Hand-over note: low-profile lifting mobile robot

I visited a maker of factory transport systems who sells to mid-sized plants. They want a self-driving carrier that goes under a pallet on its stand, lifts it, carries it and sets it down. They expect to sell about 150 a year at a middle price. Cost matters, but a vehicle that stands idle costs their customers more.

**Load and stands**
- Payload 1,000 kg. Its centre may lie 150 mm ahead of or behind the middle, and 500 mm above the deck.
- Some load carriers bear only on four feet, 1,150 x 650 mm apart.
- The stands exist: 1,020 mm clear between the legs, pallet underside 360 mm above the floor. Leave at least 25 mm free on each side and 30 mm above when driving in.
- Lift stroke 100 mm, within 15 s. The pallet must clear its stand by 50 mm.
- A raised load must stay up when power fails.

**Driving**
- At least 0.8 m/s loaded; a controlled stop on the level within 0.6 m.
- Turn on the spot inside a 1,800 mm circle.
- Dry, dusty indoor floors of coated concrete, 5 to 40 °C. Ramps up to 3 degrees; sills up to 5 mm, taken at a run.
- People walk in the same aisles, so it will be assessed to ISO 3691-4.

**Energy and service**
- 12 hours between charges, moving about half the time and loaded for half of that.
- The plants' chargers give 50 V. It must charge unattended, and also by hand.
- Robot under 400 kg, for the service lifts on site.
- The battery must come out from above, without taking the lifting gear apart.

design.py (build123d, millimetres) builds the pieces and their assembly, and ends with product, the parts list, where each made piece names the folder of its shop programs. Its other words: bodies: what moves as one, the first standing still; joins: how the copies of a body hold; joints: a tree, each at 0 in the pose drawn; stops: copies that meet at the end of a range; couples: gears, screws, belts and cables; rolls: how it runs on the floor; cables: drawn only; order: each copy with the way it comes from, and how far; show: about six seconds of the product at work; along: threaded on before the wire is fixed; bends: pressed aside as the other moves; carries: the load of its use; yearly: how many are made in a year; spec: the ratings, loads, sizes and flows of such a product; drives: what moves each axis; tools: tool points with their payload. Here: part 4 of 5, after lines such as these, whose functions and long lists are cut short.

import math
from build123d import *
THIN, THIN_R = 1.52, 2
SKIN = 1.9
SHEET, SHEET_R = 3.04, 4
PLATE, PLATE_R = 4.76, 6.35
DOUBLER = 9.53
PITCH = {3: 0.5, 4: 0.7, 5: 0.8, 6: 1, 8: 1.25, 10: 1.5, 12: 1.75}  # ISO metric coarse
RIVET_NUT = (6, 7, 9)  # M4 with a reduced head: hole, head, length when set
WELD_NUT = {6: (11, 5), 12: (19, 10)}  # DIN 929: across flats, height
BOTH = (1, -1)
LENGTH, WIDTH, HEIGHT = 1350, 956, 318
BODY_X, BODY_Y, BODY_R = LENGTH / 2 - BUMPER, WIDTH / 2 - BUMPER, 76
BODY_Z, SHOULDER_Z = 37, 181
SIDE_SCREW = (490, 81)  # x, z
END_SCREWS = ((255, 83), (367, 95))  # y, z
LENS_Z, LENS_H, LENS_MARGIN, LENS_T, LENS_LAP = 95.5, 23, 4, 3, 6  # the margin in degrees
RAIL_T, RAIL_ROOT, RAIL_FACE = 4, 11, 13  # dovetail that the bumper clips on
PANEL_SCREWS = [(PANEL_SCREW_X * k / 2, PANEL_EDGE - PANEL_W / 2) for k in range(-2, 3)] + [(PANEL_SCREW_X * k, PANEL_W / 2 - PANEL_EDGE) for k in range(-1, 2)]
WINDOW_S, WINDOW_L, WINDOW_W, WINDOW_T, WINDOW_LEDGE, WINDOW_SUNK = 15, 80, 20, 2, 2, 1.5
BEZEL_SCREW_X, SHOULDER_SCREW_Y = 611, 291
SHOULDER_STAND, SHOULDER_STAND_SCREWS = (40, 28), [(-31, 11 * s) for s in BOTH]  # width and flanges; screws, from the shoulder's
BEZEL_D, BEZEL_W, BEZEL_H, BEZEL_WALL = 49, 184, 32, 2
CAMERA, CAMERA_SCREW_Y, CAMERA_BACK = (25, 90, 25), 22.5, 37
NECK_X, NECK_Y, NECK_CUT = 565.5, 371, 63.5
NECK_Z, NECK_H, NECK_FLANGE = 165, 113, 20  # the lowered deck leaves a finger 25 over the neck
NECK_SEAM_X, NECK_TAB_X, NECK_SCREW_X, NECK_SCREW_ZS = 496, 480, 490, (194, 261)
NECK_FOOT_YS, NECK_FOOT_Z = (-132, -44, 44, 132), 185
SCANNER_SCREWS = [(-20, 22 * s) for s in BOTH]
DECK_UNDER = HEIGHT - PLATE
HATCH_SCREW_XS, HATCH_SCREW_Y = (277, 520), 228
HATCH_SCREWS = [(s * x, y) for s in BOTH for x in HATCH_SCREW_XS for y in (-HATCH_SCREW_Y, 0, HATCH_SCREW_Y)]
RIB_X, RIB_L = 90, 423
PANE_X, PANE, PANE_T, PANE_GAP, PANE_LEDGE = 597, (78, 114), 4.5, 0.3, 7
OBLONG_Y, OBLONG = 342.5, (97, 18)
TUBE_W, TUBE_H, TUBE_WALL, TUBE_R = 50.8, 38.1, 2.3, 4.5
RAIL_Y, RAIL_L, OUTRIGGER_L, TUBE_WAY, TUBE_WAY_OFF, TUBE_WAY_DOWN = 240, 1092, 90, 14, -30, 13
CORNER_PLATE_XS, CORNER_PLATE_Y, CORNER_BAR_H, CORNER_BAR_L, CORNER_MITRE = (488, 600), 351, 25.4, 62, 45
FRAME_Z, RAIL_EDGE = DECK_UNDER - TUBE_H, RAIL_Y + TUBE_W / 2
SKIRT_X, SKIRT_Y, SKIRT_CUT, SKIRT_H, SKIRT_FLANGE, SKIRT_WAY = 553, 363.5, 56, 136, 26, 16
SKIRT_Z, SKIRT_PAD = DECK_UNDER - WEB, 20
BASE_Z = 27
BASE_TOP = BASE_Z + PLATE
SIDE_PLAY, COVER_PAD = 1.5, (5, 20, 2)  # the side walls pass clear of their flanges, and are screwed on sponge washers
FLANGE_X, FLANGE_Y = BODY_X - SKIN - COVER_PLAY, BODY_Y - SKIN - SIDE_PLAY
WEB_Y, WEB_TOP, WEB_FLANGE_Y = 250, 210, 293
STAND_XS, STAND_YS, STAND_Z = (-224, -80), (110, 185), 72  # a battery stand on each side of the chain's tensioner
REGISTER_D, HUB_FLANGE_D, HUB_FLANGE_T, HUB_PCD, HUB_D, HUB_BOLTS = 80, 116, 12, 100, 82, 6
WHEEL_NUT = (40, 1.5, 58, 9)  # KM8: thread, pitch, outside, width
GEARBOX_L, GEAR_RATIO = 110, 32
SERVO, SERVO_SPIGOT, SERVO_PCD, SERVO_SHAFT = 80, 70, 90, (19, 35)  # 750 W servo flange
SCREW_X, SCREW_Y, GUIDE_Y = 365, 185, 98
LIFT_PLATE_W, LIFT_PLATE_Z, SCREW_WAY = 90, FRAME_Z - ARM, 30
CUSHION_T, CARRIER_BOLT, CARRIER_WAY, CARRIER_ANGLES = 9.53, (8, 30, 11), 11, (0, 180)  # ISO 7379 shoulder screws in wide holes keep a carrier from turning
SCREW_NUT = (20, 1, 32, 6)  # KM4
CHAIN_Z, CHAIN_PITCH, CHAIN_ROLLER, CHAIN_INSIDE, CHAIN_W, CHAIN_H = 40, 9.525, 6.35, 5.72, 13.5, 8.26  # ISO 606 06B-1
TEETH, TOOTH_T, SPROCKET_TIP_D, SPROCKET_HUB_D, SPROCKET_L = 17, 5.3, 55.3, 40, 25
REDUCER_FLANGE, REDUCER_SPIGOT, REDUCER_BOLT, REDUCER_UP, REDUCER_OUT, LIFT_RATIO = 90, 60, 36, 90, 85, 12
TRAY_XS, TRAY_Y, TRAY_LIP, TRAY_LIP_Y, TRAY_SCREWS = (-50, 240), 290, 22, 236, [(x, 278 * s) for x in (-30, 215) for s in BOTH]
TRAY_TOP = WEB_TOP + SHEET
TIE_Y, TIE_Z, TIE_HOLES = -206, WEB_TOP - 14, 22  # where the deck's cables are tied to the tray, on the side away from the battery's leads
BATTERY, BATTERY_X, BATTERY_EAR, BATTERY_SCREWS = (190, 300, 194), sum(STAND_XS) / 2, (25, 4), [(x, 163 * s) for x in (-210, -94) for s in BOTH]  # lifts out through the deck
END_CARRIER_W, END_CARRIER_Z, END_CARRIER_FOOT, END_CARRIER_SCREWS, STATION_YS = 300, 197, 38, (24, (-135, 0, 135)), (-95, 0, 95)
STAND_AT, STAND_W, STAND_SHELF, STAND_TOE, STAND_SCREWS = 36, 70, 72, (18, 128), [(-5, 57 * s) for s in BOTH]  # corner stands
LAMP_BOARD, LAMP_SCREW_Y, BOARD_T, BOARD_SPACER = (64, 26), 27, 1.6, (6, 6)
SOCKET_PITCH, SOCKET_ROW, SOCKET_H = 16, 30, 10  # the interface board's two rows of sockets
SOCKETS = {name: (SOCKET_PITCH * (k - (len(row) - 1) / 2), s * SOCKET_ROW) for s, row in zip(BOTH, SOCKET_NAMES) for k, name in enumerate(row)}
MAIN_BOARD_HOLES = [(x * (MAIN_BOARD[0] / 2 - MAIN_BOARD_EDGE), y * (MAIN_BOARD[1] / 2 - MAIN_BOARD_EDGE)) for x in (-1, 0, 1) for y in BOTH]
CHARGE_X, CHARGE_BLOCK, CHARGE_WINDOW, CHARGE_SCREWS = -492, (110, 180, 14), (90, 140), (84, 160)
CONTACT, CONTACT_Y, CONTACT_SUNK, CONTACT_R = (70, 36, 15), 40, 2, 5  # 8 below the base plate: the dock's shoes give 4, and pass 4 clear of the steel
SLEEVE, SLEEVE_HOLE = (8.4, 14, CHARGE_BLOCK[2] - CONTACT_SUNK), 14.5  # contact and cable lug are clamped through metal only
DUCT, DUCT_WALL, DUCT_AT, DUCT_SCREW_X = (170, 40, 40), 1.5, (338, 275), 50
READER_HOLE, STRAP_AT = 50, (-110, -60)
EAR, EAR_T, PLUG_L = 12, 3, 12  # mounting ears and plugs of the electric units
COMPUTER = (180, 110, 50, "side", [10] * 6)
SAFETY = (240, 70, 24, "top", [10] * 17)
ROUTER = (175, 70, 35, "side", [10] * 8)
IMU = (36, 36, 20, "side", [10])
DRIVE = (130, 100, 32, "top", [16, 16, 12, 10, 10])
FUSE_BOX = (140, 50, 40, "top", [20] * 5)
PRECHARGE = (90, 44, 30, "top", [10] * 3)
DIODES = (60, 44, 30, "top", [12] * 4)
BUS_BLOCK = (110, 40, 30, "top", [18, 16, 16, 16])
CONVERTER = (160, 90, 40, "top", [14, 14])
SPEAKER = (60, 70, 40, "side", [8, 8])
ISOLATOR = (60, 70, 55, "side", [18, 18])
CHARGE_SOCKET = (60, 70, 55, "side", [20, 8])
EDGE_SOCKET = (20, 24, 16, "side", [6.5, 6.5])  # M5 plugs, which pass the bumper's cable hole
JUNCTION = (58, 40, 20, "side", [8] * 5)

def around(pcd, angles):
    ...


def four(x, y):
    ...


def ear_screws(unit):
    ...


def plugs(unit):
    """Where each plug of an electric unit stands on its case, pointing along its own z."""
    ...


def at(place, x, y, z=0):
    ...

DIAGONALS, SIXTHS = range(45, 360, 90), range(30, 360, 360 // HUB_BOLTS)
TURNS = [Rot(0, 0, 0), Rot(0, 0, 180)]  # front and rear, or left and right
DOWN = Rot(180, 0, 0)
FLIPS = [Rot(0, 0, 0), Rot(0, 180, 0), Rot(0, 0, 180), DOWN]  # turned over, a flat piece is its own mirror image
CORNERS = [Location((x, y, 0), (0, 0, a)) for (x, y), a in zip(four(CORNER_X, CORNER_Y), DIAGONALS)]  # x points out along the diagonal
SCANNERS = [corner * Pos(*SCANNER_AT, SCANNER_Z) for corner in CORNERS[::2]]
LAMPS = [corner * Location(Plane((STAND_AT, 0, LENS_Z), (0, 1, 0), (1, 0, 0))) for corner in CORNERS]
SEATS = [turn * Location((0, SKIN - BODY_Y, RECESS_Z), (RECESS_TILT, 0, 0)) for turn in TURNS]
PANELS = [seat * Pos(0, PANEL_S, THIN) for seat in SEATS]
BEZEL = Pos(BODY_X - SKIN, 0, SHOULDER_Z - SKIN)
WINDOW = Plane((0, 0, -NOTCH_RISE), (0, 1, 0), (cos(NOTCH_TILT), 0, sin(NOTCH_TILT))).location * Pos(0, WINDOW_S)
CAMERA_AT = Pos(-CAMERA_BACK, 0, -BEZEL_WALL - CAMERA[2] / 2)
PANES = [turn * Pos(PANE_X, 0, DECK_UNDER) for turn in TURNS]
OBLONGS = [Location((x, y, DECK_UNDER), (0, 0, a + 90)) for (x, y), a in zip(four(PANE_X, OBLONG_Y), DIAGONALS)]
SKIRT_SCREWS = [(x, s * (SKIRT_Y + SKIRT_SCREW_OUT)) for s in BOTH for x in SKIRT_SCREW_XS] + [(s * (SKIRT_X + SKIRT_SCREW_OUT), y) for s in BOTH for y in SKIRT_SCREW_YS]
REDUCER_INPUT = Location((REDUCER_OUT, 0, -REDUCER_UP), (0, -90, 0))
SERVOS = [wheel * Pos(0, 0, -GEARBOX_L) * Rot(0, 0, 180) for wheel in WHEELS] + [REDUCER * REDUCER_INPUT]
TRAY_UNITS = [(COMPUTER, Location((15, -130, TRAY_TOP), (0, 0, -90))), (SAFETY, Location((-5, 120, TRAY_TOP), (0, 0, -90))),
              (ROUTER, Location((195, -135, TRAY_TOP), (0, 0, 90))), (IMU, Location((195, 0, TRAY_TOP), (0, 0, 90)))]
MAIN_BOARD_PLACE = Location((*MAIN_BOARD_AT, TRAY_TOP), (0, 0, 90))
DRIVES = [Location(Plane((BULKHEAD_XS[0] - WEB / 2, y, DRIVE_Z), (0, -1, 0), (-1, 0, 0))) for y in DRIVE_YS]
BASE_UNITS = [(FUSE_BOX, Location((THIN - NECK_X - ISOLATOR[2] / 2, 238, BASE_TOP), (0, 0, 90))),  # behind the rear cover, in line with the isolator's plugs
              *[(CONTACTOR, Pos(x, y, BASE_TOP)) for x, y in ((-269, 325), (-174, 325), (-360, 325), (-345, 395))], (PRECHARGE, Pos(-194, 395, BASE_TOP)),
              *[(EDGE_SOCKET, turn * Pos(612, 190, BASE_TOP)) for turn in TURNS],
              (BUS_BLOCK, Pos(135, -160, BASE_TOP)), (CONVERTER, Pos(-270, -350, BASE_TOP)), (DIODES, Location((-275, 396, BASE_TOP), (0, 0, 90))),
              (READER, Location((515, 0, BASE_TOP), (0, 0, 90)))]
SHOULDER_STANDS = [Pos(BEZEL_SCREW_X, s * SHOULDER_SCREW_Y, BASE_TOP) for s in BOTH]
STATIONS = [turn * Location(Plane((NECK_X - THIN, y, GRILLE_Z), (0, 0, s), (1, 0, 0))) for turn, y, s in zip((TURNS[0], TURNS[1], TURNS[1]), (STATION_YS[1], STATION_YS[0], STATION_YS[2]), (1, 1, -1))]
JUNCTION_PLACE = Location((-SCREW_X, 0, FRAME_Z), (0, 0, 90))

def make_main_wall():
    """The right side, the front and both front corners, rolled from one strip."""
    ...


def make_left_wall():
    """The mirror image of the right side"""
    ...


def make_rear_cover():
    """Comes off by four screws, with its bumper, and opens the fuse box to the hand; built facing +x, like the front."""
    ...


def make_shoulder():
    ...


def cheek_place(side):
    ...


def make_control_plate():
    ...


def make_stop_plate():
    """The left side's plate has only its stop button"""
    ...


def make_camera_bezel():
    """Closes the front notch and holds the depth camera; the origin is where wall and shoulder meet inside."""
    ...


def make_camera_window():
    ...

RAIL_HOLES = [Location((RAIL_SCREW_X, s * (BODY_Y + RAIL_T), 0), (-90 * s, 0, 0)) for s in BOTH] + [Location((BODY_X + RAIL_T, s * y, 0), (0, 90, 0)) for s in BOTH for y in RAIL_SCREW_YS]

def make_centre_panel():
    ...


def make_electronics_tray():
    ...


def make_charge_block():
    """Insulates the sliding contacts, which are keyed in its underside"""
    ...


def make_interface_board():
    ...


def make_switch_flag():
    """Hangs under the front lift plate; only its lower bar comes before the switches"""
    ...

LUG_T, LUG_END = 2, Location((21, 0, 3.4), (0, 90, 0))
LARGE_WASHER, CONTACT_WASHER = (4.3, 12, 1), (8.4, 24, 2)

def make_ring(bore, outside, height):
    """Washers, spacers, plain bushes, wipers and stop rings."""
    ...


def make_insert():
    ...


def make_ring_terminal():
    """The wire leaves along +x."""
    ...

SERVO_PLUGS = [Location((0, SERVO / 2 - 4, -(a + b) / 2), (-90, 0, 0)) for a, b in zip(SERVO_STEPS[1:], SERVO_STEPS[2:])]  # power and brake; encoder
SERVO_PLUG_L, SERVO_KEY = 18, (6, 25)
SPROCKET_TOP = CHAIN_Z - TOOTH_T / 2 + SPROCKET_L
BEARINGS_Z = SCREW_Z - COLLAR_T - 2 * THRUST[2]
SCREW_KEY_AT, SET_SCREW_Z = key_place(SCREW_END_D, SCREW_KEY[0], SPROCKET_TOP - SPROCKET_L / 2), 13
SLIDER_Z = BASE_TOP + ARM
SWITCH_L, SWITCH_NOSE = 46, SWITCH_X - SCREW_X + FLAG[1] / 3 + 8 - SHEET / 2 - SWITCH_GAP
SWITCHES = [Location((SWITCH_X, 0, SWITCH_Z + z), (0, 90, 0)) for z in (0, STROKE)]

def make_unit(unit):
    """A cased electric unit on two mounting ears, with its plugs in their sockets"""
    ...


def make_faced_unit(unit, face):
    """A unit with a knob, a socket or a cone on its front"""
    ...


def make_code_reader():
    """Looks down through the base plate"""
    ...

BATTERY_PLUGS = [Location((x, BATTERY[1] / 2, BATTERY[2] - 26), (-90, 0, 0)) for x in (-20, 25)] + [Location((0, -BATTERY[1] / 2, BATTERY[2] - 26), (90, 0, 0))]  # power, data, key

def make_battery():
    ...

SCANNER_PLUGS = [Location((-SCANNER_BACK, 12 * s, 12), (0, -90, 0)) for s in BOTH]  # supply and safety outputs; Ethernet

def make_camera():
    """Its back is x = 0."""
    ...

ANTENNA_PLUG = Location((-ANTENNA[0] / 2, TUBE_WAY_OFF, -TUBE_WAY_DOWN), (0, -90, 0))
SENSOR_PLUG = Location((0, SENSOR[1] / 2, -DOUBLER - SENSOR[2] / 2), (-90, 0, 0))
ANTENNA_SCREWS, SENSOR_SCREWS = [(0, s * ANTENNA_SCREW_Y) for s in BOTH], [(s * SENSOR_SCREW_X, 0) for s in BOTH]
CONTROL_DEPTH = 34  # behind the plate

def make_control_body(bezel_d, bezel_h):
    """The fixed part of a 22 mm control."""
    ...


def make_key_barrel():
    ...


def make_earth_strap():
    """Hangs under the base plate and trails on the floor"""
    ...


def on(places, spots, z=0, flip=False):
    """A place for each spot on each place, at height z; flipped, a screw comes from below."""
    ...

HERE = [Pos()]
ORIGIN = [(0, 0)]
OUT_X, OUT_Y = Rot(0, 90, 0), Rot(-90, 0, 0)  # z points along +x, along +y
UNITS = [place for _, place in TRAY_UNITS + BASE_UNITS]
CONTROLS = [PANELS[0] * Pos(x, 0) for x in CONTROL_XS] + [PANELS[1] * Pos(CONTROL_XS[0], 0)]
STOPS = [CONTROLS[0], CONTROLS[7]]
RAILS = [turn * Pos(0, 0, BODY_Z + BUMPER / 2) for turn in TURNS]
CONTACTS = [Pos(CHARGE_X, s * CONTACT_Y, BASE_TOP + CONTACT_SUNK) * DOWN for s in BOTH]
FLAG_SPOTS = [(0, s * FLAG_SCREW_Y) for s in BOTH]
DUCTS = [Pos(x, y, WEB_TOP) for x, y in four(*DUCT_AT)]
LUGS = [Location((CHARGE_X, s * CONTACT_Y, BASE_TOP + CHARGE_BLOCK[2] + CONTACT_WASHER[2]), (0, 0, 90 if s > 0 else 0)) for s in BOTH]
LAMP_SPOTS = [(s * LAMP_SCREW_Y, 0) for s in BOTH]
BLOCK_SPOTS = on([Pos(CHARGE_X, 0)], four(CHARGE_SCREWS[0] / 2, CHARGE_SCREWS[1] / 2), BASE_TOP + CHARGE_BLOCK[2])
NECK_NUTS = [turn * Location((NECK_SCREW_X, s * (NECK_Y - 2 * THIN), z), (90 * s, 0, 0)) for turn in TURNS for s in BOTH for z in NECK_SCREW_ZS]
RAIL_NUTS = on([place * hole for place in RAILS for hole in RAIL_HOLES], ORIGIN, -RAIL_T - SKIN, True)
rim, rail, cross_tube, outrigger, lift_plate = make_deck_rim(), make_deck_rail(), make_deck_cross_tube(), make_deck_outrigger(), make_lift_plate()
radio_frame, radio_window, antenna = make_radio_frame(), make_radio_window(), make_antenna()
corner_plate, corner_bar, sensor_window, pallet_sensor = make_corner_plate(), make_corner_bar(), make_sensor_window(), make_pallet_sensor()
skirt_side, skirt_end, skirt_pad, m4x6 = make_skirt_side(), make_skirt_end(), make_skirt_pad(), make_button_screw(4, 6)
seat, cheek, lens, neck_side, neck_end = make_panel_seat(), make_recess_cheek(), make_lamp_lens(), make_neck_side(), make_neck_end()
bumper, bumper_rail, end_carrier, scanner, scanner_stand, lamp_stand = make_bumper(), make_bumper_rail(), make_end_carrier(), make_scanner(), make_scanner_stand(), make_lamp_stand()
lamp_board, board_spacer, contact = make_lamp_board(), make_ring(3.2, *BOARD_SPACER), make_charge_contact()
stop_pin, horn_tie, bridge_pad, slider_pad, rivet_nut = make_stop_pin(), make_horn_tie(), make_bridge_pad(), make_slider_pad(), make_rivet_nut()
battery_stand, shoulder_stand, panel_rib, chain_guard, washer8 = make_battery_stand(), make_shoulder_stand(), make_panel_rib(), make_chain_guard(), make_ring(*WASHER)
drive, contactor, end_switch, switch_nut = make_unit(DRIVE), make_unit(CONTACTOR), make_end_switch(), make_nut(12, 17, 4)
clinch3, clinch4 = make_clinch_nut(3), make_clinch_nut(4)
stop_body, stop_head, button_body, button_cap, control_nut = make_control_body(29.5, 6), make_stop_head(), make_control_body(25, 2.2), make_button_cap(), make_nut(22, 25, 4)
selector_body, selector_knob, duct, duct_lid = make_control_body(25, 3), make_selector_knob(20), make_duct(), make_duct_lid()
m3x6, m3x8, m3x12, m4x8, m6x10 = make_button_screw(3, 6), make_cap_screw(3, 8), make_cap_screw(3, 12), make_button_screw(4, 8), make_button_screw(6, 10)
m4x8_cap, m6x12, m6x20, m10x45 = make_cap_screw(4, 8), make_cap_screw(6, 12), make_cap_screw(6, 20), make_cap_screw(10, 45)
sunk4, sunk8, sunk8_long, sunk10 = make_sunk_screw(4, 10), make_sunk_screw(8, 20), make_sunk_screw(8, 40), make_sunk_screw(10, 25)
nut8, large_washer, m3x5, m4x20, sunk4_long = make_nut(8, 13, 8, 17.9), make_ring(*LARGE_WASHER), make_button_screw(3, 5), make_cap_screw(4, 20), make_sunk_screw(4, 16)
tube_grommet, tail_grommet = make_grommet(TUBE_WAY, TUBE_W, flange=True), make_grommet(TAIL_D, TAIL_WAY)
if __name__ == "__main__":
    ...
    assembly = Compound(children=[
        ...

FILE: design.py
        *[Location((x, s * (RAIL_Y + (TUBE_W + OUTRIGGER_L) / 2), DECK_UNDER), (0, 0, 90)) * outrigger for s in BOTH for x in (-SCREW_X, 0, SCREW_X)],  # Deck outrigger
        *[turn * Pos(SCREW_X, 0, LIFT_PLATE_Z) * lift_plate for turn in TURNS],  # Lift plate
        Pos(0, 0, DECK_UNDER) * make_centre_panel(),  # Centre panel-1
        *[Location((s * RIB_X, 0, DECK_UNDER), (0, 0, 90)) * panel_rib for s in BOTH],  # Panel rib
        *[place * rivet_nut for place in on(HERE, HATCH_SCREWS, DECK_UNDER)],  # Rivet nut
        *[place * sunk4_long for place in on(HERE, HATCH_SCREWS, HEIGHT)],  # Panel screw
        *[place * radio_frame for place in PANES],  # Radio frame
        *[place * radio_window for place in PANES],  # Radio window
        *[place * antenna for place in PANES],  # Antenna
        *[Pos(0, 0, DECK_UNDER - DOUBLER / 2) * flip * Pos(PANE_X, OBLONG_Y) * corner_plate for flip in FLIPS],  # Corner plate
        *[Pos(0, 0, DECK_UNDER - DOUBLER - CORNER_BAR_H / 2) * flip * Location((HATCH_SCREW_XS[1], RAIL_EDGE, 0), (0, 0, 90)) * corner_bar for flip in FLIPS],  # Corner bar
        *[place * sensor_window for place in OBLONGS],  # Sensor window
        *[place * pallet_sensor for place in OBLONGS],  # Pallet sensor
        *[place * m3x6 for place in on(PANES, ANTENNA_SCREWS, -PLATE - EAR_T, True) + on(OBLONGS, SENSOR_SCREWS, -DOUBLER - EAR_T, True)],  # Sensor screw
        *[turn * Pos(0, SKIRT_Y, SKIRT_Z) * skirt_side for turn in TURNS],  # Skirt side
        *[turn * Pos(SKIRT_X, 0, SKIRT_Z) * skirt_end for turn in TURNS],  # Skirt end
        *[place * skirt_pad for place in on(HERE, SKIRT_SCREWS, SKIRT_Z)],  # Skirt pad
        *[place * m4x6 for place in on(HERE, SKIRT_SCREWS, SKIRT_Z - THIN, True)],  # Skirt screw
        Pos(SCREW_X, 0, LIFT_PLATE_Z) * make_switch_flag(),  # Switch flag-1
        *[place * m4x8_cap for place in on([Pos(SCREW_X, 0)], FLAG_SPOTS, LIFT_PLATE_Z - SHEET, True)],  # Flag screw
        JUNCTION_PLACE * make_unit(JUNCTION),  # Deck junction box-1
        *[place * m4x8_cap for place in on([JUNCTION_PLACE], ear_screws(JUNCTION), EAR_T)],  # Junction screw

        Pos(0, 0, BODY_Z) * make_main_wall(),  # Main wall-1
        Plane.XZ.location * Pos(0, BODY_Z, -BODY_Y) * make_left_wall(),  # Left wall-1
        Pos(0, 0, SHOULDER_Z - SKIN) * make_shoulder(),  # Shoulder-1
        *[place * seat for place in SEATS],  # Panel seat
        *[turn * cheek_place(side) * cheek for turn in TURNS for side in BOTH],  # Recess cheek
        TURNS[1] * Pos(0, 0, BODY_Z) * make_rear_cover(),  # Rear cover-1
        *[turn * Pos(BODY_X, s * y, z) * OUT_X * m4x8 for turn in TURNS for s in BOTH for y, z in END_SCREWS],  # Cover screw
        *[turn * Pos(s * SIDE_SCREW[0], BODY_Y, SIDE_SCREW[1]) * OUT_Y * m4x8 for turn in TURNS for s in BOTH],  # Cover screw
        *[turn * Pos(s * SIDE_SCREW[0], FLANGE_Y, SIDE_SCREW[1]) * OUT_Y * make_ring(*COVER_PAD) for turn in TURNS for s in BOTH],  # Cover pad
        *[place * shoulder_stand for place in SHOULDER_STANDS],  # Shoulder stand
        *[place * m3x6 for place in on(SHOULDER_STANDS, ORIGIN, SHOULDER_Z - BASE_TOP)],  # Shoulder screw
        *[place * lens for place in on(CORNERS, ORIGIN, LENS_Z)],  # Lamp lens
        BEZEL * make_camera_bezel(),  # Camera bezel-1
        BEZEL * WINDOW * Pos(0, 0, -WINDOW_SUNK) * make_camera_window(),  # Camera window-1
        BEZEL * CAMERA_AT * make_camera(),  # Depth camera-1
        *[BEZEL * CAMERA_AT * Location((-2 * BEZEL_WALL, s * CAMERA_SCREW_Y, 0), (0, -90, 0)) * m3x8 for s in BOTH],  # Camera screw
        Pos(BEZEL_SCREW_X, 0, SHOULDER_Z - SKIN) * make_insert(),  # Bezel insert-1
        Pos(BEZEL_SCREW_X, 0, SHOULDER_Z) * m3x6,  # Bezel screw-1

        *[place * bumper_rail for place in RAILS],  # Bumper rail
        *[place * hole * sunk4 for place in RAILS for hole in RAIL_HOLES],  # Rail screw
        *[place * clinch4 for place in RAIL_NUTS],  # Rail nut
        *[place * Pos(BODY_X + RAIL_T, 0) * OUT_X * tail_grommet for place in RAILS],  # Tail grommet
        *[place * bumper for place in RAILS],  # Bumper
        *[turn * Plane.XZ.location * Pos(0, NECK_Z, -NECK_Y) * neck_side for turn in TURNS],  # Neck side
        *[turn * Pos(0, 0, NECK_Z) * neck_end for turn in TURNS],  # Neck end
        *[turn * Pos(s * NECK_SCREW_X, NECK_Y, z) * OUT_Y * m3x5 for turn in TURNS for s in BOTH for z in NECK_SCREW_ZS],  # Neck screw
        *[turn * Pos(NECK_X, y, NECK_FOOT_Z) * OUT_X * m3x5 for turn in TURNS for y in NECK_FOOT_YS],  # Neck screw
        *[place * clinch3 for place in NECK_NUTS],  # Neck nut
        PANELS[0] * make_control_plate(),  # Control plate-1
        PANELS[1] * make_stop_plate(),  # Stop plate-1
        *[place * m3x6 for place in on(PANELS, PANEL_SCREWS)],  # Plate screw
        *[place * clinch3 for place in on(PANELS, PANEL_SCREWS, -THIN - SKIN, True)],  # Plate nut
        *[place * stop_body for place in STOPS],  # Stop button body
        *[place * stop_head for place in STOPS],  # Stop button head
        CONTROLS[1] * make_control_body(29, 4),  # Key switch body-1
        CONTROLS[1] * make_key_barrel(),  # Key switch barrel-1
        *[place * button_body for place in CONTROLS[2:4]],  # Push button body
        *[place * button_cap for place in CONTROLS[2:4]],  # Push button cap
        *[place * selector_body for place in CONTROLS[4:7]],  # Selector body
        *[place * selector_knob for place in CONTROLS[4:7]],  # Selector knob
        *[place * control_nut for place in on(CONTROLS, ORIGIN, -THIN, True)],  # Control nut

        *[turn * Pos(NECK_X - THIN, 0, BASE_TOP) * end_carrier for turn in TURNS],  # End carrier
        *[place * m4x8 for place in on(TURNS, [(NECK_X + END_CARRIER_SCREWS[0], y) for y in END_CARRIER_SCREWS[1]], BASE_TOP + SHEET)],  # Carrier screw
        *[place * scanner_stand for place in on(CORNERS[::2], ORIGIN, BASE_TOP)],  # Scanner stand
        *[place * lamp_stand for place in on(CORNERS[1::2], ORIGIN, BASE_TOP)],  # Lamp stand
        *[place * m4x8 for place in on(CORNERS, STAND_SCREWS, BASE_TOP + SHEET) + on(SHOULDER_STANDS, SHOULDER_STAND_SCREWS, SHEET)],  # Stand screw
        *[place * scanner for place in SCANNERS],  # Laser scanner
        *[place * m4x8 for place in on(SCANNERS, SCANNER_SCREWS, -SHEET, True)],  # Scanner screw
        *[place * lamp_board for place in on(LAMPS, ORIGIN, BOARD_SPACER[1])],  # Lamp board
        MAIN_BOARD_PLACE * Pos(0, 0, BOARD_SPACER[1]) * make_interface_board(),  # Interface board-1
        *[place * board_spacer for place in on(LAMPS, LAMP_SPOTS) + on([MAIN_BOARD_PLACE], MAIN_BOARD_HOLES)],  # Board spacer
        *[place * m3x12 for place in on(LAMPS, LAMP_SPOTS, BOARD_SPACER[1] + BOARD_T) + on([MAIN_BOARD_PLACE], MAIN_BOARD_HOLES, BOARD_SPACER[1] + BOARD_T)],  # Board screw
        Pos(0, 0, WEB_TOP) * make_electronics_tray(),  # Electronics tray-1
        *[place * m6x10 for place in on(HERE, TRAY_SCREWS, TRAY_TOP)],  # Tray screw
        *[spot * clinch4 for unit, place in TRAY_UNITS for spot in on([place], ear_screws(unit), -SHEET, True)],  # Unit nut
        *[place * clinch3 for place in on([MAIN_BOARD_PLACE], MAIN_BOARD_HOLES, -SHEET, True)],  # Board nut
        UNITS[0] * make_unit(COMPUTER),  # Computer-1
        UNITS[1] * make_unit(SAFETY),  # Safety controller-1
        UNITS[2] * make_unit(ROUTER),  # Router-1
        UNITS[3] * make_unit(IMU),  # Inertial sensor-1
        UNITS[4] * make_unit(FUSE_BOX),  # Fuse box-1
        *[place * contactor for place in UNITS[5:9]],  # Contactor
        UNITS[9] * make_unit(PRECHARGE),  # Precharge unit-1
        *[place * make_unit(EDGE_SOCKET) for place in UNITS[10:12]],  # Bumper coupler
        UNITS[12] * make_unit(BUS_BLOCK),  # Bus block-1
        UNITS[13] * make_unit(CONVERTER),  # Converter-1
        UNITS[14] * make_unit(DIODES),  # Diode module-1
        UNITS[15] * make_code_reader(),  # Code reader-1
        *[spot * m4x8_cap for unit, place in TRAY_UNITS + BASE_UNITS for spot in on([place], ear_screws(unit), EAR_T)],  # Unit screw
        *[place * drive for place in DRIVES],  # Servo drive
        *[place * m4x8_cap for place in on(DRIVES, ear_screws(DRIVE), EAR_T)],  # Drive screw
        STATIONS[0] * make_faced_unit(SPEAKER, "cone"),  # Speaker-1
        STATIONS[1] * make_faced_unit(ISOLATOR, "knob"),  # Battery isolator-1
        STATIONS[2] * make_faced_unit(CHARGE_SOCKET, "socket"),  # Charging socket-1
        *[place * m4x8_cap for place in on(STATIONS, ear_screws(SPEAKER), EAR_T)],  # Station screw
        *[place * clinch4 for place in on(STATIONS, ear_screws(SPEAKER), -SHEET, True)],  # Station nut
        Pos(BATTERY_X, 0, STAND_Z) * make_battery(),  # Battery-1
        *[place * m6x12 for place in on(HERE, BATTERY_SCREWS, STAND_Z + BATTERY_EAR[1])],  # Battery screw
        Pos(CHARGE_X, 0, BASE_TOP) * make_charge_block(),  # Charge block-1
        *[place * contact for place in CONTACTS],  # Charge contact
        *[place * sunk8_long for place in on(CONTACTS, ORIGIN, CONTACT[2])],  # Contact screw
        *[place * make_ring(*SLEEVE) for place in on(CONTACTS, ORIGIN, flip=True)],  # Contact sleeve
        *[place * make_ring(*CONTACT_WASHER) for place in on(LUGS, ORIGIN, -CONTACT_WASHER[2])],  # Contact washer
        *[place * make_ring_terminal() for place in LUGS],  # Ring terminal
        *[place * nut8 for place in on(LUGS, ORIGIN, LUG_T)],  # Contact nut
        *[place * large_washer for place in BLOCK_SPOTS],  # Large washer
        *[place * m4x20 for place in on(BLOCK_SPOTS, ORIGIN, LARGE_WASHER[2])],  # Block screw
        *[place * duct for place in DUCTS],  # Cable duct
        *[place * m4x8 for place in on(DUCTS, [(s * DUCT_SCREW_X, 0) for s in BOTH], DUCT_WALL)],  # Duct screw
        *[place * duct_lid for place in DUCTS],  # Duct lid
        Pos(*STRAP_AT, BASE_Z) * make_earth_strap(),  # Earth strap-1
        Pos(*STRAP_AT, BASE_Z - 2) * DOWN * m4x8,  # Strap screw-1
    ])


# Cables

def cable_run(body, d, start, moves, end=None):
    """Points along a cable that leaves one plug and enters another, with every corner rounded.

    A move names an axis and where to go on it; bare axes go to the far plug. After a bar, the cable is on the chassis."""
    def lead(plug):  # a slanted plug is left straight for four diameters
        way = at(plug, 0, 0, 1) - plug.position
        return [plug.position] if max(map(abs, way)) > 0.999 else [plug.position, plug.position + way * 4 * d]

    corners, last = lead(start), lead(end)[::-1] if end else []
    bodies = [body] * len(corners)
    for move in moves.split():
        if move == "|":
            body = "chassis"
            continue
        axes = move.rstrip("-.0123456789")
        corners.append(Vector([(float(move[len(axes):]) if move != axes else tuple(last[0])[k]) if axis in axes else tuple(corners[-1])[k] for k, axis in enumerate("xyz")]))
        bodies.append(body)
    corners, bodies = corners + last, bodies + [body] * len(last)
    legs = [b - a for a, b in zip(corners, corners[1:])]
    points = [[bodies[0], corners[0], legs[0].normalized()]]
    for k, (into, out) in enumerate(zip(legs, legs[1:])):
        room = min(into.length - 0.5 if k == 0 else into.length / 2, out.length - 0.5 if k == len(legs) - 2 else out.length / 2) - 0.1
        cut = min(room, 3.4 * d * math.tan(math.radians(into.get_angle(out)) / 2))
        points += [[bodies[k + 1], corners[k + 1] + way.normalized() * side * cut, way.normalized()] for way, side in ((into, -1), (out, 1))]
    return points + [[bodies[-1], corners[-1], legs[-1].normalized()]]


def cable(kind, start, end, moves="", body="chassis"):
    return {"d": kind[0], "finish": kind[1], "through": cable_run(body, kind[0], start, moves, end)}


def deck_cable(kind, start, deck_moves, tie, end, moves):
    """Runs along the deck, hangs in a bight that gives the stroke, and goes on from a tie on the tray."""
    return {"d": kind[0], "finish": kind[1], "through": cable_run("deck", kind[0], start, deck_moves) + cable_run("chassis", kind[0], tie, moves, end)}


def ports(unit, place):
    return [place * plug * Pos(0, 0, PLUG_L) for plug in plugs(unit)]


MAIN, BRANCH, WAKE, CHARGE = (12, "#d2691e rubber"), (8, "#d2691e rubber"), (5, "#d2691e rubber"), (6, "#c0281e rubber")  # thin-walled: 2 x 10, 2 x 4, 2 x 2.5 and 1 x 10 mm2
MOTOR, FEEDBACK, FEED = (9, "#e08a1e rubber"), (6, "#2e8b57 rubber"), (6, "grey rubber")  # 4 x 2.5 mm2 with a brake pair; screened pairs; 4 x 1 mm2
LOW_VOLTS, DATA, SAFE, WIRE, COAX = (5, "grey rubber"), (5, "#3c78b4 rubber"), (4, "#e6c81e rubber"), (3, "black rubber"), (3, "black rubber")

PC, GUARD, HUB, GYRO, FUSES, K1, K2, K3, K4, PRE, FRONT_EDGE, REAR_EDGE, BUS, SUPPLY, EITHER, CODE = [ports(unit, place) for unit, place in TRAY_UNITS + BASE_UNITS]
AMPS = [ports(DRIVE, place) for place in DRIVES]
HORN, CUT_OFF, INLET = [ports(unit, place) for unit, place in zip((SPEAKER, ISOLATOR, CHARGE_SOCKET), STATIONS)]
BOX = ports(JUNCTION, JUNCTION_PLACE)
BOARD = dict(zip(SOCKETS, on([MAIN_BOARD_PLACE], SOCKETS.values(), BOARD_SPACER[1] + BOARD_T + SOCKET_H)))
PACK = [Pos(BATTERY_X, 0, STAND_Z) * plug * Pos(0, 0, PLUG_L) for plug in BATTERY_PLUGS]
MOTORS = [[servo * plug * Pos(0, 0, SERVO_PLUG_L) for plug in SERVO_PLUGS] for servo in SERVOS]
EYES = [[scanner * plug * Pos(0, 0, 6) for plug in SCANNER_PLUGS] for scanner in SCANNERS]
LIGHTS = [lamp * Location((0, -LAMP_BOARD[1] / 2, BOARD_SPACER[1] + BOARD_T + 2), (90, 0, 0)) for lamp in LAMPS]
TERMINALS = [[control * Pos(5 * s, 0, -CONTROL_DEPTH) * DOWN for s in BOTH] for control in CONTROLS]
TAILS = [rail * Location((BODY_X + RAIL_T, 0, 0), (0, -90, 0)) for rail in RAILS]
LIMITS = [switch * Pos(0, 0, SWITCH_L - SWITCH_NOSE) for switch in SWITCHES]
AERIALS, FEELERS = [pane * ANTENNA_PLUG * Pos(0, 0, 4) for pane in PANES], [oblong * SENSOR_PLUG * Pos(0, 0, 4) for oblong in OBLONGS]
USB = BEZEL * CAMERA_AT * Location((CAMERA[0] / 2, CAMERA[1] / 2, 0), (-90, 0, 0))
BESIDE = Pos(0, (MAIN[0] + WIRE[0]) / 2)  # a thin wire on the same terminal as a main cable
TIES = [Pos(TRAY_XS[0] - 4, y, TIE_Z) for y in (TIE_Y - 6, TIE_Y, TIE_Y + 6)]

# Rails. 50 V, 45 A, 90 A peak: battery, isolator, 70 A fuse, contactors K1 and K2 in series, bus block, and a 30 A breaker to each of three servo drives.
#   K1 closes first. The precharge unit across K2 fills the drives' capacitors through 22 ohm, with 2.3 A at most, and K2 closes half a second later.
#   50 V, 25 A charge: sliding contacts through contactor K3, hand socket through K4, each on a 30 A fuse and dead until the board closes it.
#   24 V, 12.5 A: the converter feeds the interface board, which fuses it out to computer, router, safety controller, drives, speaker and code reader.
#   The converter draws its 7 A through the diode module from any of three sources: the battery's 15 A fuse, the sliding contacts, or the hand socket, both ahead of K3 and K4.
#   So a charger alone starts the board, which closes K3 or K4 on a flat battery, and works the brake release. The diodes keep the battery off contacts and socket.
#   The key switch's second contact is the battery's key input: off, and with no charger, its contactor is open and nothing draws.
#   Left on, the board sends the battery to sleep at 10%; turning the key off and on wakes it to set a load down or release the brakes.
#   5 V, 2 A: the computer's USB, for camera and inertial sensor; it also carries the speaker's sound.
# Each drive powers its motor and its 24 V brake through one cable and reads the encoder through another; it takes CAN and 24 V from the board.
#   A two-channel cable from the safety controller commands its safe stops, torque off and safe brake control, and returns the safe speed.
# Scanners, stop buttons and bumpers are two-channel inputs of the safety controller, which feeds the scanners and the coils of K1, K2 and the precharge relay.
#   A scanner's trip is a stop on the motors at 1 m/s2, 0.7 under a load or 0.4 on ramps, with the power kept and the brakes left open; the robot goes on when the field is clear.
#   The controller holds the drives to 0.8 m/s under a load, and to 0.5 m/s on ramps.
#   A stop button or bumper stops it on the motors too; after 1.3 s at most the torque is cut, both channels cut the brakes' current, and K1 and K2 drop until the reset button is pressed and let go.
#   The socket's pilot contact bars driving while a plug is in.
# The panel, from the stop button on: key switch and reset button (to the safety controller), start button and lift selector (to the board), mode selector and
#   brake release (to the safety controller). The release springs back, and opens only the wheels' brakes. Each pair shares a loom
# The board also reads the lift's end switches and the pallet sensors, and switches the lamps, K3 and K4.
# Computer, safety controller, scanners and code reader meet on the router's Ethernet. There is no fan. The ties that hold cables to the chassis are left out
CABLES = [
    # Power
    cable(MAIN, PACK[0], CUT_OFF[0], "y275 x-518 y179 z x"),
    cable(MAIN, CUT_OFF[1], FUSES[0], "y"),
    cable(MAIN, FUSES[1], K1[0], "z135 y405 x y"),
    cable(MAIN, K1[1], K2[0], "z140 x"),
    cable(MAIN, K2[1], BUS[0], "z160 y235 x-40 y-85 x y"),
    cable(WIRE, K1[1] * BESIDE, PRE[0], "z110 y x"),
    cable(WIRE, K2[1] * BESIDE, PRE[1], "z110 y x"),
    cable(BRANCH, BUS[3], AMPS[0][0], "z115 y-110 z200 y125 z y"),
    cable(BRANCH, BUS[1], AMPS[1][0], "z125 x230 y-210 z190 y z"),
    cable(BRANCH, BUS[2], AMPS[2][0], "z115 y-45 z195 y z"),
    cable(BRANCH, FUSES[4], EITHER[3], "z110 y x"),
    cable(WAKE, K3[0] * Pos(6, 0), EITHER[2], "z160 y x"),
    cable(WAKE, K4[0] * Pos(0, -6.5), EITHER[1], "z150 x"),
    cable(BRANCH, EITHER[0], SUPPLY[1], "z100 x-405 y260 z165 y-260 x y"),
    cable(BRANCH, K3[1], FUSES[2], "z190 x-515 y z120 x"),
    cable(BRANCH, K4[1], FUSES[3], "z120 y445 x y"),
    cable(BRANCH, INLET[0], K4[0], "y-170 z170 y445 x-315 z121 y x"),
    cable(CHARGE, LUGS[0] * LUG_END, K3[0] * Pos(0, -4), "y265 x z115 y"),
    cable(CHARGE, LUGS[1] * LUG_END, K3[0] * Pos(0, 4), "x-450 z92 y150 z140 y x"),
    # Motors, brakes and encoders
    cable(MOTOR, MOTORS[0][0], AMPS[0][1], "z185 | y x55 z60 x210 z", "left rocker"),
    cable(FEEDBACK, MOTORS[0][1], AMPS[0][2], "z185 | x50 z100 y x210 z", "left rocker"),
    cable(MOTOR, MOTORS[1][0], AMPS[1][1], "z185 | y-235 x210 z85 y z", "right rocker"),
    cable(FEEDBACK, MOTORS[1][1], AMPS[1][2], "z185 | x50 y x105 z", "right rocker"),
    cable(MOTOR, MOTORS[2][0], AMPS[2][1], "x200 y135 z110 x145 z200 x225 y z"),
    cable(FEEDBACK, MOTORS[2][1], AMPS[2][2], "x180 z125 x235 y175 z180 y z"),
    # 24 V and CAN
    cable(FEED, SUPPLY[0], BOARD["24V IN"], "z255 y-260 x y"),
    cable(LOW_VOLTS, PC[0], BOARD["COMPUTER"], "x105 y110 x185 y z270 x"),
    cable(LOW_VOLTS, HUB[7], BOARD["ROUTER"], "x125 y20 x160 z285 x195 z250 y x"),
    cable(LOW_VOLTS, GUARD[8], BOARD["SAFETY"], "z265 x45 y175 x90 y x"),
    cable(WIRE, HORN[1], BOARD["SPEAKER"], "y-60 z145 y155 x315 y z245 x"),
    cable(WIRE, CODE[1], BOARD["READER"], "z245 y70 x y"),
    cable(DATA, PC[1], BOARD["COMPUTER CAN"], "x115 y80 x z270 y"),
    cable(DATA, PACK[1], BOARD["BATTERY CAN"], "y185 z205 y225 z265 x y"),
    cable(DATA, AMPS[0][3], BOARD["LEFT DRIVE"], "x z175 y x245 z250 x"),
    cable(DATA, AMPS[1][3], BOARD["RIGHT DRIVE"], "x230 z180 x265 z265 y x"),
    cable(DATA, AMPS[2][3], BOARD["LIFT DRIVE"], "x225 y10 x260 z255 y x"),
    # Stop circuit
    cable(SAFE, AMPS[0][4], GUARD[7], "x225 z185 y240 x-55 y200 z270 x y"),
    cable(SAFE, AMPS[1][4], GUARD[11], "x220 z180 x245 z220 y-245 x-45 y z265 x"),
    cable(SAFE, AMPS[2][4], GUARD[10], "x205 y35 x245 z220 x35 y z265 x"),
    cable(SAFE, K1[2], GUARD[2], "z125 y300 z230 x-50 y z265 x"),
    cable(SAFE, K2[2], GUARD[0], "z225 y z265 x"),
    cable(SAFE, PRE[2], GUARD[1], "z150 y z265 x"),
    cable(SAFE, INLET[1], GUARD[3], "y-155 x-470 z125 x-260 z265 y x"),
    cable(SAFE, TERMINALS[0][0], GUARD[13], "y-355 z240 x-45 y z265 x"),
    cable(SAFE, TERMINALS[7][0], GUARD[4], "y355 z240 x30 y z265 x"),
    cable(SAFE, TAILS[0], FRONT_EDGE[1], "x"),
    cable(SAFE, TAILS[1], REAR_EDGE[1], "x"),
    cable(SAFE, FRONT_EDGE[0], GUARD[5], "y260 x505 z220 x20 z245 y z270 x"),
    cable(SAFE, REAR_EDGE[0], GUARD[9], "y-235 x-435 z248 x-45 y40 z280 y x"),
    cable(SAFE, EYES[0][0], GUARD[6], "y300 x120 z235 x35 y z265 x"),
    cable(SAFE, EYES[1][0], GUARD[12], "y-275 z224 x100 z245 y x20 z270 x"),
    cable(SAFE, TERMINALS[2][0], GUARD[14], "z80 x-140 y-185 z265 x-45 y x"),
    cable(SAFE, TERMINALS[6][0], GUARD[15], "y-355 z245 x90 y x20 z270 x"),
    # Data
    cable(DATA, EYES[0][1], HUB[4], "z y265 x230 y30 x110 y"),
    cable(DATA, EYES[1][1], HUB[0], "z y-285 x95 y"),
    cable(DATA, CODE[0], HUB[5], "z215 y-70 x240 y z265 x130 z"),
    cable(DATA, PC[3], HUB[3], "x125 y-110 z270 y z"),
    cable(DATA, GUARD[16], HUB[6], "z265 y-35 z x75 z265 y x130 z"),
    cable(WIRE, USB, PC[2], "y85 z130 y155 x315 y40 z x125 y-95 x105 y"),
    cable(WIRE, GYRO[0], PC[4], "x140 y-110 z260 y z"),
    cable(WIRE, HORN[0], PC[5], "y-260 x505 z x110 y"),
    # Lamps, coils, switches and panel
    cable(WIRE, LIGHTS[0], BOARD["LAMP FL"], "z65 x640 y z135 x315 z245 x"),
    cable(WIRE, LIGHTS[1], BOARD["LAMP RL"], "z40 y440 x y305 z250 y"),
    cable(WIRE, LIGHTS[2], BOARD["LAMP RR"], "z40 y-435 x205 y-305 z255 y x"),
    cable(WIRE, LIGHTS[3], BOARD["LAMP FR"], "z40 y-435 x290 y-300 z260 x255 y x"),
    cable(WIRE, K3[2], BOARD["K3 COIL"], "z245 y355 x40 y x"),
    cable(WIRE, K4[2], BOARD["K4 COIL"], "z115 y355 z225 x130 y z245 x"),
    cable(WIRE, LIMITS[0], BOARD["LIFT DOWN"], "x415 y70 x335 y z245 x"),
    cable(WIRE, LIMITS[1], BOARD["LIFT UP"], "x415 z265 y z245 x"),
    cable(SAFE, TERMINALS[4][0], BOARD["PANEL"], "x120 y-300 x z255 y"),
    cable(WIRE, TERMINALS[1][0], TERMINALS[2][1]),
    cable(WIRE, TERMINALS[1][1], PACK[2], "y-370 x y-185 z"),
    cable(WIRE, TERMINALS[3][0], TERMINALS[4][1]),
    cable(WIRE, TERMINALS[5][0], TERMINALS[6][1]),
    # Deck
    deck_cable(COAX, AERIALS[0], "x235 y-200 z268 y-225 x-235 z245", TIES[0], HUB[1], "z y-235 x85 y"),
    deck_cable(COAX, AERIALS[1], "x-470 y-206 x-311 z265 x-240 z245", TIES[1], HUB[2], "z260 y-225 x85 y z"),
    deck_cable(SAFE, BOX[3], "x-311 y-195 z258 x-245 z243", TIES[2], BOARD["DECK"], "z270 x55 y z245 x"),
    cable(WIRE, FEELERS[0], BOX[4], "y285 x549 z270 y260 x-305 y195 z310 y z", "deck"),
    cable(WIRE, FEELERS[1], BOX[2], "y285 x-549 z265 y260 x-415 y z", "deck"),
    cable(WIRE, FEELERS[2], BOX[0], "y-285 x-549 z265 y-250 x-425 y z", "deck"),
    cable(WIRE, FEELERS[3], BOX[1], "y-285 x549 z270 y-260 x-415 y-210 z310 y z", "deck"),
]


# The product

WHITE, BLUE, GREY, ZINC, BLACKENED, STEEL = "white paint", "#23508c paint", "dark grey paint", "zinc steel", "blackened steel", "ground steel"
S235, S355, DC01, C45, ALLOY, ALUMINIUM = "mild steel S235", "structural steel S355", "steel DC01", "steel C45", "alloy steel 42CrMo4", "aluminium 6061-T6"
UP, BELOW, FRONT, REAR, LEFT, RIGHT = [0, 0, 1], [0, 0, -1], [1, 0, 0], [-1, 0, 0], [0, 1, 0], [0, -1, 0]


def made(material, finish, *names):
    return {name: {"folder": name.lower().replace(" ", "_"), "material": material, "finish": finish} for name in names}


def standard(size, *names, **more):
    return {name: {"bought": size, **more} for name in names}


def bought(name, material, grams, finish, threads=()):
    return {"bought": name, "material": material, "grams": grams, "finish": finish, **({"threads": list(threads)} if threads else {})}


def thread(male, d, start, end, place=Pos(), pitch=None):
    """A thread along the z axis of a place."""
    return {"male": male, "d": d, "pitch": pitch or PITCH[d], "from": at(place, 0, 0, start), "to": at(place, 0, 0, end)}


def tapped(d, start, end, spots, place=Pos()):
    return [thread(False, d, start, end, place * Pos(*spot)) for spot in spots]


def some(name, *numbers):
    return [f"{name}-{n}" for n in numbers]


def first(count, *names):
    return [f"{name}-{n + 1}" for name in names for n in range(count)]


def share(k, each, *names):
    """The copies of the k-th like group, which has so many of each piece."""
    return [f"{name}-{k * each + n + 1}" for name in names for n in range(each)]


def put(copies, way=None, travel=0):
    copies = [copies] if isinstance(copies, str) else copies
    return {"put": copies, "from": list(way), "travel": travel} if way else {"put": copies}


def outward(place, axis=(0, 0, 1)):
    return list(at(place, *axis) - place.position)


def inward(place):
    return outward(place, (0, 0, -1))


SERVO_NAME = "servo motor 48 V 750 W, 2.39 N m, 3000 rpm, 80 flange, with 24 V spring brake 1.6 N m and absolute safety encoder"
GEARBOX_NAME, REDUCER_NAME = "planetary gearbox 32:1, two stages, 130 N m, output splined 6 x 18 x 22", "right-angle planetary reducer 12:1, 90 N m"
LEAD_SCREW_NAME, TAPER_NAME = "trapezoidal lead screw Tr 24 x 3, thread 175 long over a plain shoulder, ends machined, with bronze flange nut", "taper roller bearing 32008, 40 x 68 x 19"
THRUST_NAME, CASTER_NAME = "angular contact ball bearing 7204 B 2RS, 20 x 47 x 14", "low twin-wheel swivel caster 75 mm, urethane, 450 kg"
IDLER_NAME, STOP_NAME = "idler sprocket 06B-1, 17 teeth, on ball bearing with M8 stud", "emergency stop button 22 mm, 38 mm head, twist release, 2 NC"
KEY_SWITCH_NAME, BUTTON_NAME, SELECTOR_NAME = "stainless key switch 22 mm, two contacts, 24 V 3 A", "stainless push button 22 mm, 24 V 3 A", "stainless selector switch 22 mm, 24 V 3 A"
CHAIN_NAME = "roller chain 06B-1, simplex, open length of 299 pitches with a spring-clip connecting link, breaking load 8.9 kN"
CONTROL_THREAD = [thread(True, 22, 0, -16, pitch=1)]
SPROCKET_THREAD = [thread(False, 6, 12, SPROCKET_HUB_D / 2, Pos(0, 0, SET_SCREW_Z) * OUT_X)]

PIECES = {
    **made(S235, GREY, "Base plate", "Long web", "Drive bulkhead", "Pin bulkhead", "End bulkhead", "Pad lug", "Battery stand", "Rocker arm", "Rear beam", "Pivot boss", "Caster pad", "Wheel centre"),
    **made(S235, GREY, "Stop pin", "Horn tie", "Bridge pad", "Slider pad"),
    **made(S235, ZINC, "Keeper plate", "Bearing cap", "Motor bridge", "Idler slider", "Switch bracket", "Switch flag", "End carrier", "Scanner stand", "Lamp stand"),
    **made(S235, ZINC, "Lift pad", "Jack tab", "Chain guard", "Shoulder stand"),
    **made("rubber NBR", "black rubber", "Carrier cushion"),
    **made(S355, STEEL, "Rocker stub"),
    **made(ALLOY, STEEL, "Beam pin"),
    **made(C45, STEEL, "Guide post"),
    **made(C45, BLACKENED, "Pivot cap", "Wheel hub", "Wheel shaft", "Bearing block", "Screw collar", "Post washer"),
    **made(ALUMINIUM, "aluminium", "Nut carrier", "Guide housing"),
    **made("aluminium 6063-T6", "aluminium", "Bumper rail"),
    **made("aluminium 5052-H32", "aluminium", "Electronics tray"),
    **made("TPU", "#c8781e plastic", "Tyre"),
    **made(S235, BLUE, "Deck plate", "Deck rim", "Deck rail", "Deck cross tube", "Deck outrigger", "Lift plate", "Centre panel", "Panel rib", "Radio frame", "Corner plate", "Corner bar", "Skirt pad"),
    **made(DC01, GREY, "Skirt side", "Skirt end", "Left hood", "Right hood", "Hood cheek"),
    **made(DC01, WHITE, "Main wall", "Left wall", "Shoulder", "Panel seat", "Recess cheek", "Rear cover", "Neck side", "Neck end"),
    **made("stainless steel 304", "stainless steel", "Control plate", "Stop plate"),
    **made("acrylic", "white plastic", "Radio window", "Sensor window", "Lamp lens"),
    **made("acrylic", "#8c3c5c plastic", "Camera window"),
    **made("PA12", "white plastic", "Camera bezel"),
    **made("acetal (POM)", "black plastic", "Charge block"),
    **made("copper", "silver", "Charge contact"),
    **made("FR4", "green plastic", "Interface board", "Lamp board"),
    **made(S235, GREY, "Stub bulkhead"),

    # Every screw of the running gear and the lift goes in with medium threadlocker
    **standard("ISO4762 M3x8", "Camera screw"),
    **standard("ISO4762 M3x12", "Board screw"),
    **standard("ISO4762 M4x8", "Flag screw", "Junction screw", "Unit screw", "Drive screw", "Station screw", "Guard screw"),
    **standard("ISO4762 M4x20", "Block screw"),
    **standard("ISO4762 M6x12", "Reducer bolt", "Bracket screw", "Battery screw", "Bridge screw"),
    **standard("ISO4762 M6x16", "Keeper screw"),
    **standard("ISO4762 M6x20", "Servo bolt", "Nut bolt", "Guide bolt"),
    **standard("ISO4762 M8x20", "Wheel bolt", "Slider bolt"),
    **standard("ISO4762 M8x25", "Block bolt", "Pad bolt"),
    **standard("ISO4762 M8x40", "Hub bolt"),
    **standard("ISO4762 M8x70", "Jack screw"),
    **standard("ISO4762 M10x16", "Caster bolt"),
    **standard("ISO4762 M10x45", "Post bolt"),
    **standard("ISO7380 M3x5", "Neck screw", finish="stainless steel"),
    **standard("ISO7380 M3x6", "Sensor screw", "Bezel screw", "Shoulder screw", "Plate screw", finish="stainless steel"),
    **standard("ISO7380 M4x6", "Skirt screw", "Hood screw"),
    **standard("ISO7380 M4x8", "Cover screw", "Scanner screw", "Duct screw", "Carrier screw", "Stand screw", "Strap screw", finish="stainless steel"),
    **standard("ISO7380 M6x10", "Tray screw"),
    **standard("ISO10642 M4x16", "Panel screw", finish=BLUE),
    **standard("ISO10642 M4x10", "Rail screw"),
    **standard("ISO10642 M8x20", "Washer screw"),
    **standard("ISO10642 M8x40", "Contact screw"),
    **standard("ISO10642 M10x25", "Pivot screw"),
    **standard("ISO4026 M6x8", "Set screw"),
    **standard("ISO7089 M8", "Slider washer", "Carrier washer"),
    **standard("CLINCH M3", "Neck nut", "Plate nut", "Board nut"),
    **standard("CLINCH M4", "Unit nut", "Station nut", "Rail nut"),
    **standard("INSERT M3x4", "Bezel insert"),
    "Carrier bolt": bought("socket shoulder screw 8 x 30, M6, ISO 7379", "steel", 19, BLACKENED, [thread(True, 6, -CARRIER_BOLT[1], -sum(CARRIER_BOLT[1:]))]),
    "Spherical washer": bought("spherical washer with conical seat, 10.5 x 21, DIN 6319 C and D", "hardened steel", 12, BLACKENED),
    "Pad shim": bought("laminated shim washer 8.4 x 20 x 1, peels in layers of 0.05", "stainless steel 304", 2, "stainless steel"),
    "Cover pad": bought("self-adhesive sponge rubber washer 5 x 20 x 2", "foam", 0.2, "black rubber"),
    "Rivet nut": bought("countersunk rivet nut M4 for a 6 mm hole, 9 long when set", "steel", 1, ZINC, [thread(False, 4, -RIVET_NUT[2] / 2, -RIVET_NUT[2])]),

    "Weld nut": bought("hexagon weld nut M12, DIN 929", S235, 14, GREY, [thread(False, 12, 0, WELD_NUT[12][1])]),
    "Battery nut": bought("hexagon weld nut M6, DIN 929", S235, 3, GREY, [thread(False, 6, 0, WELD_NUT[6][1])]),
    "Large washer": bought("large washer M4, 4.3 x 12 x 1, ISO 7093", "steel", 0.8, ZINC),
    "Contact washer": bought("large washer M8, 8.4 x 24 x 2, ISO 7093, brass", "brass", 7, "brass"),
    "Contact sleeve": bought("spacer sleeve 8.4 x 14 x 12, brass", "brass", 10, "brass"),
    **{name: bought("serrated flange nut M8, class 8, zinc plated, DIN 6923", "steel", 7, ZINC, [thread(False, 8, 0, 8)]) for name in ("Idler nut", "Contact nut")},
    "Switch nut": bought("hex lock nut M12x1, 17 across flats, 4 high", "brass", 4, "nickel", [thread(False, 12, 0, 4, pitch=1)]),
    "Control nut": bought("hex lock nut M22x1, 25 across flats, 4 high", "brass", 5, "nickel", [thread(False, 22, 0, 4, pitch=1)]),
    "Wheel lock nut": bought("self-locking shaft nut KM8, M40 x 1.5", "steel", 85, BLACKENED, [thread(False, WHEEL_NUT[0], 0, WHEEL_NUT[3], pitch=WHEEL_NUT[1])]),
    "Screw lock nut": bought("self-locking shaft nut KM4, M20 x 1", "steel", 19, BLACKENED, [thread(False, SCREW_NUT[0], 0, SCREW_NUT[3], pitch=SCREW_NUT[1])]),
    "Reducer key": bought("parallel key DIN6885 A 6 x 6 x 20, steel C45", C45, 5, "steel"),
    "Servo key": bought("parallel key DIN6885 A 6 x 6 x 25, steel C45", C45, 7, "steel"),
    "Screw key": bought("parallel key DIN6885 A 5 x 5 x 20, steel C45", C45, 4, "steel"),
    "Board spacer": bought("spacer sleeve 3.2 x 6 x 6, nylon", "PA6", 0.2, "white plastic"),

    "Pivot bush": bought("flanged composite bush 35 x 39 x 26, flange 47", "steel, bronze and PTFE", 53, "bronze"),
    "Buffer": bought("conical urethane rubber buffer 30 x 50, one stud M8 x 6, 95 Shore A, 380 N/mm", "urethane rubber", 40, "black rubber", [thread(True, 8, 0, 6)]),
    "Caster plate": bought(CASTER_NAME, "steel", 560, ZINC),
    "Caster fork": bought(CASTER_NAME, "steel", 760, ZINC),
    "Caster wheel": bought(CASTER_NAME, "urethane on cast iron", 420, "#c8781e plastic"),
    "Wheel bearing cup": bought(TAPER_NAME, "bearing steel 100Cr6", 89, STEEL),
    "Wheel bearing cone": bought(TAPER_NAME, "bearing steel 100Cr6", 181, STEEL),
    "Hub seal": bought("rotary shaft seal 50 x 68 x 8, type A, nbr", "rubber NBR", 22, "black rubber"),
    "Shaft cap": bought("sealing end cap 28 x 7, nbr on a steel case", "rubber NBR", 7, "black rubber"),
    "Gearbox case": bought(GEARBOX_NAME, "steel", 2900, BLACKENED, tapped(8, 0, -HUB_FLANGE_T, around(HUB_PCD, SIXTHS)) + tapped(6, -GEARBOX_L, 16 - GEARBOX_L, around(SERVO_PCD, DIAGONALS))),
    "Gearbox output": bought(GEARBOX_NAME, "steel", 1100, "steel"),
    "Gearbox input": bought(GEARBOX_NAME, "steel", 190, "steel"),
    "Servo stator": bought(SERVO_NAME, "aluminium, electrical steel and copper", 1750, "black paint"),
    "Servo rotor": bought(SERVO_NAME, "steel and magnets", 850, "steel"),
    "Servo brake": bought(SERVO_NAME, "steel and copper", 650, "black paint"),
    "Servo encoder": bought(SERVO_NAME, "aluminium", 200, "black plastic"),
    "Reducer case": bought(REDUCER_NAME, "steel and aluminium", 3200, BLACKENED, tapped(6, 0, -HUB_FLANGE_T, four(REDUCER_BOLT, REDUCER_BOLT)) + tapped(6, 0, 16, around(SERVO_PCD, DIAGONALS), REDUCER_INPUT)),
    "Reducer output": bought(REDUCER_NAME, "steel", 1500, "steel"),
    "Reducer input": bought(REDUCER_NAME, "steel", 200, "steel"),
    "Lead screw": bought(LEAD_SCREW_NAME, C45, 760, "steel", [thread(True, SCREW_NUT[0], SPROCKET_TOP, BEARINGS_Z, pitch=SCREW_NUT[1])]),
    "Lead nut": bought(LEAD_SCREW_NAME, "phosphor bronze", 465, "bronze"),
    "Screw bearing outer ring": bought(THRUST_NAME, "bearing steel 100Cr6", 62, STEEL),
    "Screw bearing inner ring": bought(THRUST_NAME, "bearing steel 100Cr6", 48, STEEL),
    "Screw sprocket": bought("sprocket 06B-1, 17 teeth, bore 17, keyway 5", C45, 210, BLACKENED, SPROCKET_THREAD),
    "Drive sprocket": bought("sprocket 06B-1, 17 teeth, bore 20, keyway 6", C45, 195, BLACKENED, [thread(False, 6, 13, SPROCKET_HUB_D / 2, Pos(0, 0, SET_SCREW_Z) * OUT_X)]),
    "Idler stud": bought(IDLER_NAME, "steel", 65, "steel", [thread(True, 8, SLIDER_Z - CHAIN_Z, SLIDER_Z - CHAIN_Z + 17)]),
    "Idler sprocket": bought(IDLER_NAME, C45, 80, BLACKENED),
    "Chain": bought(CHAIN_NAME, "steel", 1168, "steel"),
    "Connecting link": bought(CHAIN_NAME, "steel", 2.3, BLACKENED),
    "Wear tape": bought("self-adhesive wear tape 25 x 1, UHMW-PE, 470 long", "PE", 11, "white plastic"),
    "Wear patch": bought("self-adhesive wear tape 40 x 1, UHMW-PE, 60 long", "PE", 2.3, "white plastic"),
    "Guide bush": bought("sintered bronze bush 25 x 32 x 25", "sintered bronze", 52, "bronze"),
    "Guide wiper": bought("rod wiper 25 x 32 x 5, urethane in a steel case", "rubber NBR", 4, "black rubber"),
    "Stop ring": bought("damping ring 25 x 36 x 3, urethane", "TPU", 2, "#c8781e plastic"),
    "End switch": bought("inductive proximity switch M12, 24 V, 4 mm", "brass", 30, "nickel", [thread(True, 12, -SWITCH_NOSE, SWITCH_L - SWITCH_NOSE, pitch=1)]),

    "Battery": bought("lithium-ion battery 50 V 50 Ah, 100 A peak, with management board, protection, thermistors, fuse, shunt, and a contactor that a key input or a charger's voltage wakes", "lithium-ion cells in a steel case", 22000, "#3c4650 paint"),
    "Battery isolator": bought("battery isolator switch, two poles, 60 V 125 A", "PA6", 260, "#c0281e plastic"),
    "Charging socket": bought("shrouded charging socket, two poles and a pilot contact, 60 V 50 A", "PA6", 150, "black plastic"),
    "Fuse box": bought("fuse box 58 V with fuses 70 A, 30 A, 30 A and 15 A", "PA6", 380, "black plastic"),
    "Contactor": bought("DC contactor, two poles, 60 V 100 A, coil 24 V 4 W, with mirror contact", "PA6", 320, "black plastic"),
    "Precharge unit": bought("precharge unit 60 V: resistor 22 ohm 50 W and relay, coil 24 V 1 W, with mirror contact", "aluminium", 160, "aluminium"),
    "Bumper coupler": bought("two-pole coupler for M5 plugs, 24 V", "PA6", 15, "black plastic"),
    "Bus block": bought("distribution block, two poles, 58 V 100 A, with three self-resetting breakers 30 A", "PA6", 210, "grey plastic"),
    "Diode module": bought("redundancy diode module 60 V 10 A, two poles, three fused inputs", "aluminium", 120, "aluminium"),
    "Converter": bought("DC converter 48 V to 24 V, 300 W", "aluminium", 780, "aluminium"),
    "Servo drive": bought("servo drive 48 V, 25 A, 60 A peak, with CAN, safe stops 1 and 2, safe torque off and two-channel safe brake control 24 V", "aluminium", 520, "black paint"),
    "Computer": bought("fanless industrial computer 24 V 45 W, with CAN, USB and Ethernet", "aluminium", 1300, "aluminium"),
    "Safety controller": bought("two-channel safety controller 24 V 6 W, with monitored reset, delayed outputs and Ethernet", "PC", 520, "#e6c81e plastic"),
    "Router": bought("Wi-Fi router 2.4 and 5 GHz with Ethernet switch, 24 V 8 W", "aluminium", 420, "grey paint"),
    "Inertial sensor": bought("inertial sensor, six axes, USB 5 V", "aluminium", 45, "#d2691e paint"),
    "Code reader": bought("floor code reader with its own light, 24 V 5 W, Ethernet", "aluminium", 300, "black paint"),
    "Speaker": bought("cased speaker 10 W with its own amplifier, 24 V 15 W, USB audio", "ABS", 220, "black plastic"),
    "Laser scanner": bought("safety laser scanner 270 degrees, 24 V 7 W, Ethernet", "aluminium and PC", 670, "black plastic", tapped(4, 0, 10, SCANNER_SCREWS)),
    "Depth camera": bought("depth camera 90 x 25 x 25, USB 5 V 3 W", "aluminium", 72, "black paint", tapped(3, 0, 7, [(0, s * CAMERA_SCREW_Y) for s in BOTH], OUT_X)),
    "Antenna": bought("flat antenna 2.4 and 5 GHz", "ABS", 45, "black plastic"),
    "Pallet sensor": bought("flat capacitive proximity sensor 24 V, 12 mm, shielded, taught with its window in place", "ABS", 20, "black plastic"),
    "Deck junction box": bought("sensor junction box, four ways, 24 V", "PA6", 70, "black plastic"),
    "Bumper": bought("rubber safety edge 20 x 20, 8.2 kilohm, made to length", "rubber EPDM", 430, "black rubber"),
    "Ring terminal": bought("crimp cable lug 10 mm2 for an M8 stud", "copper", 4, "tin"),
    "Tube grommet": bought("rubber sleeve grommet for a 14 mm hole, 52 long", "rubber EPDM", 5, "black rubber"),
    "Tail grommet": bought("rubber sleeve grommet for a 7 mm hole, 7 long", "rubber EPDM", 0.2, "black rubber"),
    "Cable duct": bought("slotted wiring duct 40 x 40, 170 long", "PVC", 36, "grey plastic"),
    "Duct lid": bought("wiring duct lid 40, 170 long", "PVC", 17, "grey plastic"),
    "Earth strap": bought("antistatic strap, conductive rubber", "rubber", 6, "black rubber"),
    "Stop button body": bought(STOP_NAME, "PA6", 35, "chrome", CONTROL_THREAD),
    "Stop button head": bought(STOP_NAME, "PC", 14, "#c8202a plastic"),
    "Key switch body": bought(KEY_SWITCH_NAME, "stainless steel 304", 40, "stainless steel", CONTROL_THREAD),
    "Key switch barrel": bought(KEY_SWITCH_NAME, "stainless steel 304", 15, "stainless steel"),
    "Push button body": bought(BUTTON_NAME, "stainless steel 304", 30, "stainless steel", CONTROL_THREAD),
    "Push button cap": bought(BUTTON_NAME, "stainless steel 304", 6, "stainless steel"),
